Laboratories that run small vacuum chambers and load locks change samples many times a day. Each change through a bolted blank costs six bolts and a copper gasket. They need a small windowless hinged access door that stays bolted to a standard DN40 CF port. The user vents the chamber, opens the door by hand without tools, passes a sample through, shuts it and pumps down.

The port may face any way. The seal must be replaceable on site, and the port side must survive shipping and storage. The joint to the port must allow helium leak testing.

The maker is a small machining and welding shop. Its small lathe cannot cut grooves in a face; those cuts go to a heavier lathe.

| Item | Target or limit |
|---|---|
| Yearly volume | 500 |
| Port interface, ISO 3669 DN40 CF | flange Ø69.9 × 12.7 mm; six Ø6.8 holes on Ø58.7; knife edge Ø41.9; copper gasket Ø48.2 × 2 |
| Port bolts | M6 or 1/4 inch; socket heads up to 6.4 mm high or hexagon heads up to 4.2 mm high, on centred washers Ø12.7 × 1.6; clear of all moving parts through the swing |
| Clear opening | at least Ø30 mm |
| Opening angle | at least 120° |
| Hand effort to close and seal | fingers only; at most 0.5 N·m if turned |
| Pressure | 1 bar outside, down to 1×10⁻⁸ mbar inside |
| Helium leak | below 1.3×10⁻⁹ mbar·l/s |
| Temperature | −20 to 150 °C |
| Size when shut | at most 95 mm across; at most 60 mm deep from the port face, closing device released |
| Mass | at most 0.5 kg |
| Misuse | 100 N at the handhold against the fully open door |

The designer's answer:

**What the port leaves free**

1. **Space for the door.** Washers of Ø12.7 on a Ø58.7 circle reach in to Ø46.0. Door, seal and seat must fit between that and the Ø30 opening.

2. **Loads.**
   - Atmosphere on the seal's centreline gives 0.101 MPa × π/4 × 38.8² = 120 N. I design for 130 N.
   - Squeezing the elastomer takes more: about 430 N, an estimate still to be tested.
   - A hand on the open door gives the hinge its worst load.

**A small door sunk between the bolts**

3. **Door size.** A lid as wide as the flange needs a boss to reach past 8 mm of head and washer. An 8 mm disc with a Ø44 × 8 boss weighs about 340 g. With some 225 g of flange it breaks the 0.5 kg limit, and it covers the bolts. I choose a Ø44 × 7.5 door carried on a bar.

4. **Sunk seat.** The door sits in a Ø45.5 counterbore, 5.5 deep. This takes 5.5 mm off the depth and keeps the seat below the face where spanners work. With its 0.25 edge break the counterbore ends at Ø46.0, just where the washers begin. The bore is Ø35.

5. **Pin position.** The pin lies level with the flange's back, 41.8 from the centre. The door's far corner then sweeps √(63.8² + 5.5²) = 64.0 from the pin, and the counterbore wall is at 64.55. At 41.8 the Ø10 ears also clear the block's weld by about 0.5 mm.

**A seal that stays in a hanging door**

6. **Ring.** FKM covers −20 to 150 °C. I use AS568-127, 36.17 × 2.62. The next size up, 1.6 larger, would put the groove's root at the door's own edge.

7. **Groove.** A plain groove could drop the ring when the door hangs open. A dovetail holds it: 2.42 between the rounded lips against a 2.62 cord. At 2.08 deep it gives (2.62 − 2.08)/2.62 = 20.6% squeeze. The land outside the ring is the metal stop. A Ø3 notch through the inner lip vents the groove to the chamber and admits a plastic pick.

**One screw, pulling with leverage**

8. **Latch type.** A toggle outside the rim would have 95 − 46.8 − 35 = 13 mm for its hook, pivot and handle. A hand screw's knob needs only 4 mm there. It enters a tapped 1/4-20 hole on the bolt circle, opposite the hinge and midway between two bolts.

9. **Force.** The screw is 71.15 from the pin and the seal centre 41.8, a ratio of 1.70. So 430 N at the seal needs 253 N at the screw. At friction 0.2 the thread takes 253 × 0.84 mm = 0.21 N·m. A bronze washer under the shoulder would add 0.78 mm, and a stiff ring that needs 360 N would then take 360 × 1.62 mm = 0.58 N·m, over the limit of 0.5. So the screw turns on a 7 × 13 × 4.5 thrust ball bearing, no wider than the arm, with hardly any friction of its own: 360 × 0.84 mm = 0.30 N·m. It costs 2.9 mm of depth, and the screw's collar is Ø12 to back the balls.

10. **Captive screw.** Six turns, 7.6 mm, free the screw. A clip keeps it in the arm. Clip and travel need 8.4 mm between arm and flange, so the arm's end is cranked back to leave 12 mm.

11. **Starting the thread.** The unsqueezed ring holds the door 0.54/22.4 rad = 1.4° open. That draws the arm's Ø7 hole 0.39 towards the hinge, more than its 0.325 radial play. Setting the hole 0.2 outboard cures this. A cone point and a Ø8 countersink catch 2.8 mm of misalignment; the loose screw droops about 1.5.

**A rigid door that lands flat**

12. **Door on arm.** A door pivoting on its arm would level itself, but it adds a joint and must not droop more than the 0.75 mm gap round it. I weld the door to the arm, then ream ears and block together with the door clamped on its seat.

13. **Arm.** It is 304 bar, 13 × 8 between the bolts. A stiff ring may need 360 N at the screw. Ignoring the door's help, 360 × 29.35 / 85 mm³ = 124 MPa at the pilot hole, below 304's yield of about 205 cold and 155 at 150 °C.

14. **Open stop.** At 135° the fork's floor lies on the block's outer face, up to 8 mm from the pin. A 100 N push gives 100 × 71/8 = 890 N there and about 960 N on the pin. The two 1.25 ears then bear at 960/(2 × 1.25 × 3.175) = 121 MPa, below the cold yield of 205. With the block's load spread evenly, the pin bends at 960 × (16.95/4 − 15/8)/3.14 = 720 MPa; 17-4PH H1025 yields at about 1,000.

**Materials and making at 500 a year**

This volume does not pay for dies or castings, so I machine from bar. Vacuum touches only bare 304 and FKM.

- **Flange:** turned, then milled. Recess and both knife-edge flanks are cut in one chucking. Two leak-test grooves run out to the rim.
- **Door:** turned, with the vent notch milled. Face, dovetail and stop land are cut in one chucking after welding, so weld pull is removed. Like the flange's knife edge and seat, they are cut on the heavier lathe.
- **Hinge block and arm:** milled. The arm's waist and crank get cutter radii, and its fork is open at both ends.
- **Hinge pin:** ground 17-4PH rod, turned only for grooves and ends.
- **Hand screw:** turned 304, silver plated because 304 galls on 304.
- **Bought:** O-ring, two hinge washers, two pin clips, thrust ball bearing, keeper clip, and an LDPE cap for the knife edge, notched at the block.

**Assembly**

1. Weld the block to the rim. Finish the sealing faces, then drill and tap.
2. Set the arm on the door's pilot and stitch weld. Finish the face and groove.
3. Clamp the door on its seat, centred by a shim, and ream the hinge. Wash both weldments.
4. Press in the O-ring without twisting it.
5. Lay the door in the flange. Add washers, pin and clips.
6. Fit thrust bearing, screw and keeper clip.
7. Tighten, leak test and cap.

**Check against the brief**

| Target | Verdict |
|---|---|
| Port interface | met; sizes as given |
| Bolt clearance | met with centred bolts; smallest gap 0.5 mm, door edge to a 1/4 inch hexagon head beside the hinge, about 15° into the swing |
| Opening Ø30 | met; Ø35 |
| Angle 120° | met; 135° |
| Torque 0.5 N·m | met; 0.30 with a stiff ring, 0.21 with the expected ring |
| Pressure and leak rate | to be tested |
| −20 to 150 °C | met by the materials, cap removed; sealing at −20 °C to be tested |
| 95 across, 60 deep | met; 85.7 and 53.8 |
| 0.5 kg | met; 0.43 kg |
| 100 N on open door | to be tested; by the sums pin, ears and the block's weld hold |
| 500 a year | not shown; the processes suit it, but the hours per door, above all on the heavier lathe, have to be worked out |

**Weak spots, accepted or to be cured**

- The block's two fillets see 8.1 N·m. If the saddle carries nothing, 1.5 mm fillets would bear 8,100/45 mm³ = 180 MPa, too near 304's yield of about 205. I make them 2 mm, for 180 × 1.5/2 = 135 MPa, which leaves the ears about 0.5 mm of clearance. Block and welds measure 15 + 2 × 2 = 19 mm across, so the cap's notch is 20 mm.
- Pin play can leave the hinge side 0.05 mm off its stop, which is nearly 19% squeeze.
- A 1/4 inch hexagon bolt can sit 0.2 mm off centre in its hole, which together with the hinge's play could use up the whole 0.3 mm gap that a plain Ø44 door leaves. Behind its groove the door is therefore turned to Ø43.6, which adds 0.2 mm to the gap. Hexagon nuts of that size are taller and must go behind the port.
- Safe venting from a gas bottle is missed: there is no pressure relief. The screw must be loosened before venting from a gas bottle. If that is forgotten, the gas can burst a chamber window, so a relief valve for the vent line must come with the door; its opening pressure and flow have to be worked out.

The model that follows has no relief valve yet. I hold its release until that valve is chosen.

design.py (build123d, millimetres) builds the pieces and their assembly, and ends with product, the parts list, where each made piece names the folder of its shop programs. Its other words: bodies: what moves as one, the first standing still; joins: how the copies of a body hold; joints: a tree, each at 0 in the pose drawn; after: joints that move first; holds_by: the pair that keeps a setting, or hand, or load; loose: taken away before the rest moves; flexible: thin and springy; stops: copies that meet at the end of a range; couples: gears, screws, belts and cables; order: each copy with the way it comes from, and how far; show: about six seconds of the product at work; stands: false if it is held, hung or bolted down; mounted: what a wall, door or bench holds; part_of: the larger machine; yearly: how many are made in a year; spec: the ratings, loads, sizes and flows of such a product; turn: leaves its place by turning.

FILE: design.py
from math import acos, atan2, cos, radians, sin, sqrt, tan

from build123d import *


# Flange: port face to ISO 3669, DN40 CF; depths are counted from that face
FLANGE_D, FLANGE_T, RIM_CHAMFER = 69.9, 12.7, 0.7
BOLTS, BOLT_CIRCLE, BOLT_HOLE, BOLT_START = 6, 58.7, 6.8, 30
RECESS_D, KNIFE_D, KNIFE_DEPTH, FLOOR_DEPTH = 48.3, 41.9, 0.65, 1.2
KNIFE_ANGLE = 20  # outer flank to the face, inner flank to the axis
ROOT_R = 0.2  # where the flank meets the recess wall
KNIFE_FOOT_D = KNIFE_D - 2 * (FLOOR_DEPTH - KNIFE_DEPTH) * tan(radians(KNIFE_ANGLE))
RECESS_DEPTH = KNIFE_DEPTH + (RECESS_D - KNIFE_D) / 2 * tan(radians(KNIFE_ANGLE))
LEAKS, LEAK_START, LEAK_W, LEAK_DEPTH, LEAK_SLOPE = 2, 60, 1.5, 1.3, 12
BORE_D, EDGE_BREAK, RECESS_BREAK, SEAT_CHAMFER = 35, 0.25, 0.1, 0.5
SEAT_D, SEAT_DEPTH = 45.5, 7.2
THREAD_D, THREAD_PITCH = 6.35, 1.27  # 1/4-20 UNC
LATCH_X, LATCH_SINK = BOLT_CIRCLE / 2, 8  # the countersink leads the screw in

# Door: the O-ring snaps into a dovetail groove; the land outside it is the metal stop
DOOR_D, DOOR_T, DOOR_CHAMFER = 44, 7.5, 0.3
DOOR_BACK_D, DOOR_RIM_T = 43.6, 2.2  # turned down behind the groove, to clear hexagon heads
FACE_GAP = 0.1  # inside the ring the face stays off the seat
RING_BORE, RING_CORD = 36.17, 2.62  # O-ring AS568-127, 70 Shore A, squeezed 21 %
GROOVE_DEPTH, GROOVE_MOUTH, GROOVE_ANGLE, LIP_R, GROOVE_FILLET = 2.08, 2.16, 66, 0.2, 0.4  # dovetail gland for AS568-1xx
VENT_D, VENT_X, VENT_DEPTH = 3, 17.7, 1.8  # notch in the inner lip: vents the groove and takes a pick
PILOT_HOLE, PILOT_PLAY, PILOT_H = 5, 0.1, 2.5  # centres the door on the arm
RING_R = (RING_BORE + RING_CORD) / 2
PILOT_D = PILOT_HOLE - PILOT_PLAY

# Hinge: the pin is level with the flange's back, so that the door lifts clear of the bolt heads
BLOCK_W, BLOCK_TOP, BLOCK_REACH, BLOCK_CHAMFER = 15, 12.3, 46, 1.3
HINGE_R = 41.8
KNUCKLE_R = 4
PIN_D, PIN_HOLE, PIN_CHAMFER = 3.175, 3.25, 0.15  # 1/8 inch ground rod, sold aged to H1025
PIN_LAND = 1
SHIM_BORE, SHIM_D, SHIM_T, SIDE_PLAY = 3.3, 7.9, 0.25, 0.1  # washers 1/8 x 5/16 x 0.010 inch
PIN_GROOVE, PIN_CLIP_D, PIN_CLIP_T = 2.3, 6, 0.6  # DIN 6799 2.3
CLIP_PLAY = 0.05
SWING = 135

# Arm: a forked bar across the door with a raised latch tongue, measured from the hinge axis
EAR_T, EAR_R = 1.25, 5
ARM_T, ARM_L = 8, 78
WAIST_W, WAIST_X, WAIST_R = 13, 9, 1.5  # leaves room for washers and a spanner at M6 or 1/4 inch bolts
TONGUE_T, TONGUE_RISE, RISER_X, RAMP_X, RAMP_ANGLE, CRANK_R = 7, 10, 58, 48, 45, 6.5  # the tongue guides the screw
ARM_HOLE, HOLE_OFFSET = 7, 0.2  # set away from the hinge: the screw starts while the O-ring holds the door ajar
STOP_LEVER = 8  # the fork's floor lies flat on the block's outer face at full swing, to this far from the pin
NOSE_ANGLE = SWING - 90
ARM_HOLE_X = HINGE_R + LATCH_X + HOLE_OFFSET
FORK_W = BLOCK_W + 2 * (SHIM_T + SIDE_PLAY)
ARM_W = FORK_W + 2 * EAR_T
CLIP_Y = ARM_W / 2 + SIDE_PLAY
PIN_L = 2 * (CLIP_Y + PIN_CLIP_T + PIN_LAND)
FOOT_Z = FLANGE_T - SEAT_DEPTH - DOOR_T
BACK_Z, TONGUE_Z = FOOT_Z - ARM_T, FOOT_Z - TONGUE_RISE
PAD_Z = TONGUE_Z - TONGUE_T
PAD_X = RAMP_X + (BACK_Z - PAD_Z) / tan(radians(RAMP_ANGLE))
NOSE = Vector(HINGE_R - BLOCK_REACH, 0, STOP_LEVER).rotate(Axis.Y, -SWING)
EAR_ANGLE = atan2(NOSE.Z, NOSE.X) - acos(EAR_R / NOSE.length)
EAR_TANGENT = (EAR_R * cos(EAR_ANGLE), EAR_R * sin(EAR_ANGLE))
HEEL_X = (EAR_R - BACK_Z * sin(EAR_ANGLE)) / cos(EAR_ANGLE)
THROAT = (sqrt(EAR_R ** 2 - FOOT_Z ** 2), FOOT_Z)

# Hand screw, measured from its shoulder
KNOB_D, KNOB_H, KNOB_CHAMFER, COLLAR_D, COLLAR_H = 19, 8, 0.8, 12, 2  # the collar backs the bearing's balls
BEARING_BORE, BEARING_D, BEARING_T = 7, 13, 4.5  # thrust ball bearing, drawn as one ring
KEEPER_GROOVE, KEEPER_D, KEEPER_T = 5, 11, 0.7  # DIN 6799 5
ENGAGED, TIP_CHAMFER, TURNS = 8, 2, 6  # the cone point finds the countersink
SHOULDER_DEPTH = FLANGE_T - PAD_Z + BEARING_T
SHANK_L = SHOULDER_DEPTH - FLANGE_T + ENGAGED
FLOAT = TURNS * THREAD_PITCH  # travel of the captive screw in the arm
KEEPER_Z = BEARING_T + TONGUE_T + FLOAT
THREAD_L = ENGAGED + 2 * THREAD_PITCH

# Shipping cap: a stock CF flange protector, its skirt snipped out at the hinge block
CAP_D, CAP_WALL, CAP_FILLET = 72.8, 1.2, 1.5
CAP_SKIRT, NOTCH_W = 7, 20
BEAD_DEPTH, BEAD_R, BEAD_GRIP = 5, 0.8, 0.6  # inner bead that grips the rim

FACE_Z = SHOULDER_DEPTH + COLLAR_H + KNOB_H
UP = (Align.CENTER, Align.CENTER, Align.MIN)
DOWN = (Align.CENTER, Align.CENTER, Align.MAX)


def leak_floor(r):
    """Height of a leak-test groove's floor, which falls toward the rim."""
    return -LEAK_DEPTH - (r - RECESS_D / 2) * tan(radians(LEAK_SLOPE))


def make_flange():
    inner, outer = RECESS_D / 2 - LEAK_W / 2, FLANGE_D / 2
    with BuildPart() as leak_groove:
        with BuildSketch(Plane.XZ):
            Polygon((inner, 0), (inner, leak_floor(inner)), (outer, leak_floor(outer)), (outer, 0), align=None)
        extrude(amount=LEAK_W / 2, both=True)
    with BuildPart() as flange:
        Cylinder(FLANGE_D / 2, FLANGE_T, align=DOWN)
        chamfer(flange.edges().filter_by(GeomType.CIRCLE), RIM_CHAMFER)
        with BuildSketch(Plane.XZ) as inside:  # gasket recess, knife edge, bore and door seat
            Polygon((0, 0), (0, -FLANGE_T), (SEAT_D / 2, -FLANGE_T), (SEAT_D / 2, -SEAT_DEPTH), (BORE_D / 2, -SEAT_DEPTH),
                    (BORE_D / 2, -FLOOR_DEPTH), (KNIFE_FOOT_D / 2, -FLOOR_DEPTH), (KNIFE_D / 2, -KNIFE_DEPTH),
                    (RECESS_D / 2, -RECESS_DEPTH), (RECESS_D / 2, 0), align=None)
            fillet(inside.vertices().sort_by_distance((RECESS_D / 2, -RECESS_DEPTH))[0], ROOT_R)
        revolve(axis=Axis.Z, mode=Mode.SUBTRACT)
        for d, depth, size in [(RECESS_D, 0, RECESS_BREAK), (BORE_D, FLOOR_DEPTH, EDGE_BREAK),
                               (BORE_D, SEAT_DEPTH, SEAT_CHAMFER), (SEAT_D, FLANGE_T, EDGE_BREAK)]:
            chamfer(flange.edges().sort_by_distance((0, d / 2, -depth))[0], size)
        with PolarLocations(BOLT_CIRCLE / 2, BOLTS, BOLT_START):
            Hole(BOLT_HOLE / 2)
        with Locations(Location((LATCH_X, 0, -FLANGE_T), (180, 0, 0))):
            CounterSinkHole(THREAD_D / 2, LATCH_SINK / 2, counter_sink_angle=90)
        with PolarLocations(0, LEAKS, LEAK_START):
            add(leak_groove.part, mode=Mode.SUBTRACT)
    return flange.part


def make_hinge_block():
    with BuildPart() as block:
        with BuildSketch(Plane.XY.offset(RIM_CHAMFER)):
            with Locations((HINGE_R, 0)):
                Rectangle(BLOCK_REACH, BLOCK_W, align=(Align.MAX, Align.CENTER))
                Circle(FLANGE_D / 2, mode=Mode.SUBTRACT)  # saddle on the rim
        extrude(amount=BLOCK_TOP - RIM_CHAMFER)
        chamfer(block.edges().filter_by(Axis.Y).group_by(Axis.X)[0].sort_by(Axis.Z)[-1], BLOCK_CHAMFER)
        with BuildSketch(Plane.XZ):  # knuckle
            Circle(KNUCKLE_R)
            Rectangle(2 * KNUCKLE_R, KNUCKLE_R, align=(Align.CENTER, Align.MIN))
        extrude(amount=BLOCK_W / 2, both=True)
        with Locations(Plane.XZ):
            Hole(PIN_HOLE / 2)
    return block.part


def make_door():
    with BuildPart() as door:
        Cylinder(DOOR_D / 2, DOOR_RIM_T, align=DOWN)
        chamfer(door.edges().sort_by(Axis.Z)[-1], DOOR_CHAMFER)
        with Locations((0, 0, -DOOR_RIM_T)):
            Cylinder(DOOR_BACK_D / 2, DOOR_T - DOOR_RIM_T, align=DOWN)
        chamfer(door.edges().sort_by(Axis.Z)[0], DOOR_CHAMFER)
        Cylinder(PILOT_D / 2, DOOR_T + PILOT_H, align=DOWN)
        chamfer(door.edges().sort_by(Axis.Z)[0], DOOR_CHAMFER)
        Hole(RING_R, FACE_GAP)
        with BuildSketch(Plane.XZ):
            with Locations((RING_R, -GROOVE_DEPTH / 2)):
                Trapezoid(GROOVE_MOUTH + 2 * GROOVE_DEPTH / tan(radians(GROOVE_ANGLE)), GROOVE_DEPTH, GROOVE_ANGLE)
        revolve(axis=Axis.Z, mode=Mode.SUBTRACT)
        fillet(door.edges().filter_by(GeomType.CIRCLE).sort_by_distance((0, RING_R, 0))[:2], LIP_R)
        fillet(door.faces().sort_by_distance((0, RING_R, -GROOVE_DEPTH))[0].edges(), GROOVE_FILLET)
        with Locations((VENT_X, 0)):
            Hole(VENT_D / 2, VENT_DEPTH)
    return door.part


def make_arm():
    with BuildPart() as arm:
        with BuildSketch(Plane.XZ) as side:
            with BuildLine():
                Polyline(EAR_TANGENT, (HEEL_X, BACK_Z), (RAMP_X, BACK_Z), (PAD_X, PAD_Z), (ARM_L, PAD_Z), (ARM_L, TONGUE_Z),
                         (RISER_X, TONGUE_Z), (RISER_X, FOOT_Z), THROAT)
                ThreePointArc(THROAT, (0, EAR_R), EAR_TANGENT)
            make_face()
            for corner in (RAMP_X, BACK_Z), (RISER_X, TONGUE_Z), THROAT:
                fillet(side.vertices().sort_by_distance(corner)[0], CRANK_R)
        extrude(amount=ARM_W / 2, both=True)
        with BuildSketch():  # waist
            with Locations((WAIST_X, WAIST_W / 2)):
                RectangleRounded(ARM_L, ARM_W, WAIST_R, align=Align.MIN)
            mirror(about=Plane.XZ)
        extrude(amount=-PAD_Z, both=True, mode=Mode.SUBTRACT)
        with Locations(Location(NOSE, (0, -NOSE_ANGLE, 0))):  # fork
            Box(8 * EAR_R, FORK_W, 3 * EAR_R, align=UP, mode=Mode.SUBTRACT)
        with Locations(Plane.XZ):
            Hole(PIN_HOLE / 2)
        with Locations((HINGE_R, 0)):
            Hole(PILOT_HOLE / 2)
        with Locations((ARM_HOLE_X, 0)):
            Hole(ARM_HOLE / 2)
    return arm.part


def make_hinge_pin():
    groove_w = PIN_CLIP_T + CLIP_PLAY
    groove_z = CLIP_Y + PIN_CLIP_T - groove_w / 2
    with BuildPart() as pin:
        Cylinder(PIN_D / 2, PIN_L)
        chamfer(pin.edges().filter_by(GeomType.CIRCLE), PIN_CHAMFER)
        with Locations((0, 0, groove_z), (0, 0, -groove_z)):
            Cylinder(PIN_D, groove_w, mode=Mode.SUBTRACT)
            Cylinder(PIN_GROOVE / 2, groove_w)
    return pin.part


def make_hand_screw():
    with BuildPart() as screw:
        with Locations((0, 0, -COLLAR_H)):
            Cylinder(KNOB_D / 2, KNOB_H, align=DOWN)  # knurled
        chamfer(screw.edges().filter_by(GeomType.CIRCLE), KNOB_CHAMFER)
        Cylinder(COLLAR_D / 2, COLLAR_H, align=DOWN)
        Cylinder(THREAD_D / 2, SHANK_L, align=UP)
        chamfer(screw.edges().sort_by(Axis.Z)[-1], TIP_CHAMFER)
        with Locations((0, 0, KEEPER_Z)):
            Cylinder(THREAD_D, KEEPER_T + CLIP_PLAY, align=UP, mode=Mode.SUBTRACT)
            Cylinder(KEEPER_GROOVE / 2, KEEPER_T + CLIP_PLAY, align=UP)
    return screw.part


def make_cap():
    with BuildPart() as cap:
        with Locations((0, 0, CAP_WALL)):
            Cylinder(CAP_D / 2, CAP_SKIRT + CAP_WALL, align=DOWN)
        fillet(cap.edges().sort_by(Axis.Z)[-1], CAP_FILLET)
        offset(amount=-CAP_WALL, openings=cap.faces().sort_by(Axis.Z)[0])
        with Locations((0, 0, -BEAD_DEPTH)):
            Torus((FLANGE_D - BEAD_GRIP) / 2 + BEAD_R, BEAD_R)
        Box(CAP_D, NOTCH_W, CAP_SKIRT, align=(Align.MAX, Align.CENTER, Align.MAX), mode=Mode.SUBTRACT)  # clears the hinge block
    return cap.part


def make_o_ring():
    with BuildPart() as ring:
        Torus(RING_R, RING_CORD / 2)
    return ring.part


def make_washer(bore, outside, thickness):
    with BuildPart() as washer:
        Cylinder(outside / 2, thickness, align=UP)
        Hole(bore / 2)
    return washer.part


def make_clip(groove, outside, thickness):
    with BuildPart() as clip:
        with BuildSketch():
            Circle(outside / 2)
            Circle(groove / 2, mode=Mode.SUBTRACT)
            Rectangle(outside, 0.8 * groove, align=(Align.MIN, Align.CENTER), mode=Mode.SUBTRACT)  # mouth
        extrude(amount=thickness)
    return clip.part


HINGE = (-HINGE_R, 0, FACE_Z - FLANGE_T)
SHOULDER = (LATCH_X, 0, FACE_Z - SHOULDER_DEPTH)
SEAT_Z = FACE_Z - SEAT_DEPTH

if __name__ == "__main__":
    pin_clip = make_clip(PIN_GROOVE, PIN_CLIP_D, PIN_CLIP_T)
    sides = [Location(HINGE, (90, 0, -90)), Location(HINGE, (-90, 0, -90))]
    assembly = Compound(children=[
        Location((0, 0, FACE_Z)) * make_flange(),  # Flange-1
        Location(HINGE) * make_hinge_block(),  # Hinge block-1
        Location((0, 0, SEAT_Z)) * make_door(),  # Door-1
        Location((0, 0, SEAT_Z - GROOVE_DEPTH + RING_CORD / 2)) * make_o_ring(),  # O-ring-1
        Location(HINGE) * make_arm(),  # Arm-1
        sides[0] * make_hinge_pin(),  # Hinge pin-1
        *[side * Pos(Z=BLOCK_W / 2) * make_washer(SHIM_BORE, SHIM_D, SHIM_T) for side in sides],  # Hinge washer
        *[side * Pos(Z=CLIP_Y) * pin_clip for side in sides],  # Pin clip
        Location(SHOULDER) * make_hand_screw(),  # Hand screw-1
        Location(SHOULDER) * make_washer(BEARING_BORE, BEARING_D, BEARING_T),  # Thrust bearing-1
        Location(SHOULDER, (0, 0, 180)) * Pos(Z=KEEPER_Z) * make_clip(KEEPER_GROOVE, KEEPER_D, KEEPER_T),  # Keeper clip-1
        Location((0, 0, FACE_Z)) * make_cap(),  # Cap-1
    ])

STEEL, PIN_STEEL = "stainless steel 304", "stainless steel 17-4PH"
UNDONE = 360 * TURNS
product = {
    "name": "Hinged access door, DN40 CF",
    "yearly": 500,
    "pieces": {
        "Flange": {"folder": "flange", "material": STEEL, "finish": "stainless steel", "threads": [
            {"male": False, "d": THREAD_D, "pitch": THREAD_PITCH, "from": [LATCH_X, 0, 0], "to": [LATCH_X, 0, -FLANGE_T]}]},
        "Hinge block": {"folder": "hinge_block", "material": STEEL, "finish": "brushed stainless steel"},
        "Door": {"folder": "door", "material": STEEL, "finish": "stainless steel"},
        "Arm": {"folder": "arm", "material": STEEL, "finish": "stainless steel"},
        "Hinge pin": {"folder": "hinge_pin", "material": PIN_STEEL, "finish": "stainless steel"},
        "Hand screw": {"folder": "hand_screw", "material": STEEL, "finish": "silver", "threads": [
            {"male": True, "d": THREAD_D, "pitch": THREAD_PITCH, "from": [0, 0, SHANK_L], "to": [0, 0, SHANK_L - THREAD_L]}]},
        "Cap": {"bought": "protective cap for CF35 flange", "material": "LDPE", "finish": "clear", "flexible": True},
        "O-ring": {"bought": f"ORING {RING_BORE}x{RING_CORD}", "material": "rubber FKM", "finish": "black rubber"},
        "Hinge washer": {"bought": f"shim washer {SHIM_BORE} x {SHIM_D} x {SHIM_T}", "material": STEEL, "finish": "stainless steel"},
        "Thrust bearing": {"bought": f"thrust ball bearing {BEARING_BORE} x {BEARING_D} x {BEARING_T}", "material": "stainless steel 440C", "finish": "stainless steel"},
        "Pin clip": {"bought": f"DIN6799 {PIN_GROOVE}", "finish": "blackened steel"},
        "Keeper clip": {"bought": f"DIN6799 {KEEPER_GROOVE}", "finish": "stainless steel"},
    },
    "bodies": {
        "frame": ["Flange-1", "Hinge block-1"],  # with the pin, its washers and clips, which are free to turn
        "door": ["Door-1", "Arm-1", "O-ring-1"],
        "screw": ["Hand screw-1", "Thrust bearing-1", "Keeper clip-1"],  # the bearing floats on the shank
        "cap": ["Cap-1"],
    },
    # 2 mm TIG fillets along the block's sides, stitches on the door's back; seal faces, bolt holes and hinge bore are cut afterwards
    "joins": [["Hinge block-1", "Flange-1", "weld"], ["Arm-1", "Door-1", "weld"]],
    "joints": [
        {"name": "uncap", "type": "slide", "on": "frame", "moves": "cap", "at": [0, 0, FACE_Z], "axis": [0, 0, 1],
         "range": [0, 30], "loose": True},  # sticks by its bead and comes right off
        {"name": "swing", "type": "hinge", "on": "frame", "moves": "door", "at": HINGE, "axis": [0, 1, 0],
         "range": [0, SWING], "after": {"latch.turn": UNDONE}, "holds_by": "hand"},  # the screw holds it shut; undone, it swings freely
        {"name": "latch", "type": "turn-slide", "on": "door", "moves": "screw", "at": SHOULDER, "axis": [0, 0, -1],
         "range": {"slide": [0, FLOAT], "turn": [0, UNDONE]}},
    ],
    # The screw rides in the arm and threads into the flange; it slides freely over the last turn
    "couples": [{"follows": "latch.slide", "drive": "latch.turn", "ratio": THREAD_PITCH / 360, "between": ["Flange-1", "Hand screw-1"]}],
    "stops": [
        {"joint": "swing", "at": 0, "between": ["Door-1", "Flange-1"]},
        {"joint": "swing", "at": SWING, "between": ["Arm-1", "Hinge block-1"]},
        {"joint": "latch.slide", "at": 0, "between": ["Thrust bearing-1", "Arm-1"]},
        {"joint": "latch.slide", "at": FLOAT, "between": ["Keeper clip-1", "Arm-1"]},
    ],
    "order": [
        {"put": ["Flange-1"]},
        {"put": ["Hinge block-1"], "from": [-1, 0, 0], "travel": 20},
        {"group": "leaf", "steps": [
            {"put": ["Door-1"]},
            {"put": ["Arm-1"], "from": [0, 0, -1], "travel": 20},
            {"put": ["O-ring-1"], "from": [0, 0, 1], "travel": 15}]},
        {"put": ["@leaf"], "from": [0, 0, -1], "travel": 25},
        {"put": ["Hinge washer-1", "Hinge washer-2"], "from": [-1, 0, 0], "travel": 15},
        {"put": ["Hinge pin-1"], "from": [0, -1, 0], "travel": 50},
        {"put": ["Pin clip-1"], "from": [0, 0, 1], "travel": 20},
        {"put": ["Pin clip-2"], "from": [0, 0, -1], "travel": 20},
        {"put": ["Thrust bearing-1"], "from": [0, 0, -1], "travel": 10},
        {"put": ["Hand screw-1"], "from": [0, 0, -1], "travel": 33},  # turned in
        {"put": ["Keeper clip-1"], "from": [1, 0, 0], "travel": 20},
        {"put": ["Cap-1"], "from": [0, 0, 1], "travel": 20},
    ],
    "show": [
        {"move": {"uncap": 30}, "seconds": 1},
        {"move": {"latch.turn": UNDONE}, "seconds": 1.2},
        {"move": {"swing": SWING}, "seconds": 1.5},
        {"move": {"swing": 0}, "seconds": 1.5},
        {"move": {"latch.turn": 0}, "seconds": 1.2},
    ],
    "stands": False,
    "mounted": ["Flange-1"],  # bolted to its port once the cap is off
    "part_of": "vacuum chamber",
    "spec": {
        "mates": [["Flange-1", "CF40 flange", [0, 0, FACE_Z], [0, 0, 1]]],
        "vacuum": ["Flange-1", "Door-1", "O-ring-1"], "mbar": 1e-8, "bake_c": 150, "range_c": [-20, 150],  # without the cap
        "size": [85.5, CAP_D, FACE_Z + CAP_WALL], "grams": 430,
        "work": [{"drive": "latch.turn", "by": "hand", "out": "latch.slide", "travel": FLOAT, "newtons": 360}],
        "loads": [{"on": "Door-1", "newtons": 130, "way": [0, 0, 1], "at": [0, 0, SEAT_Z - DOOR_T - PILOT_H]},  # atmosphere
                  {"joint": "swing", "newtons": 100}],  # a hand that forces the open door
    },
}
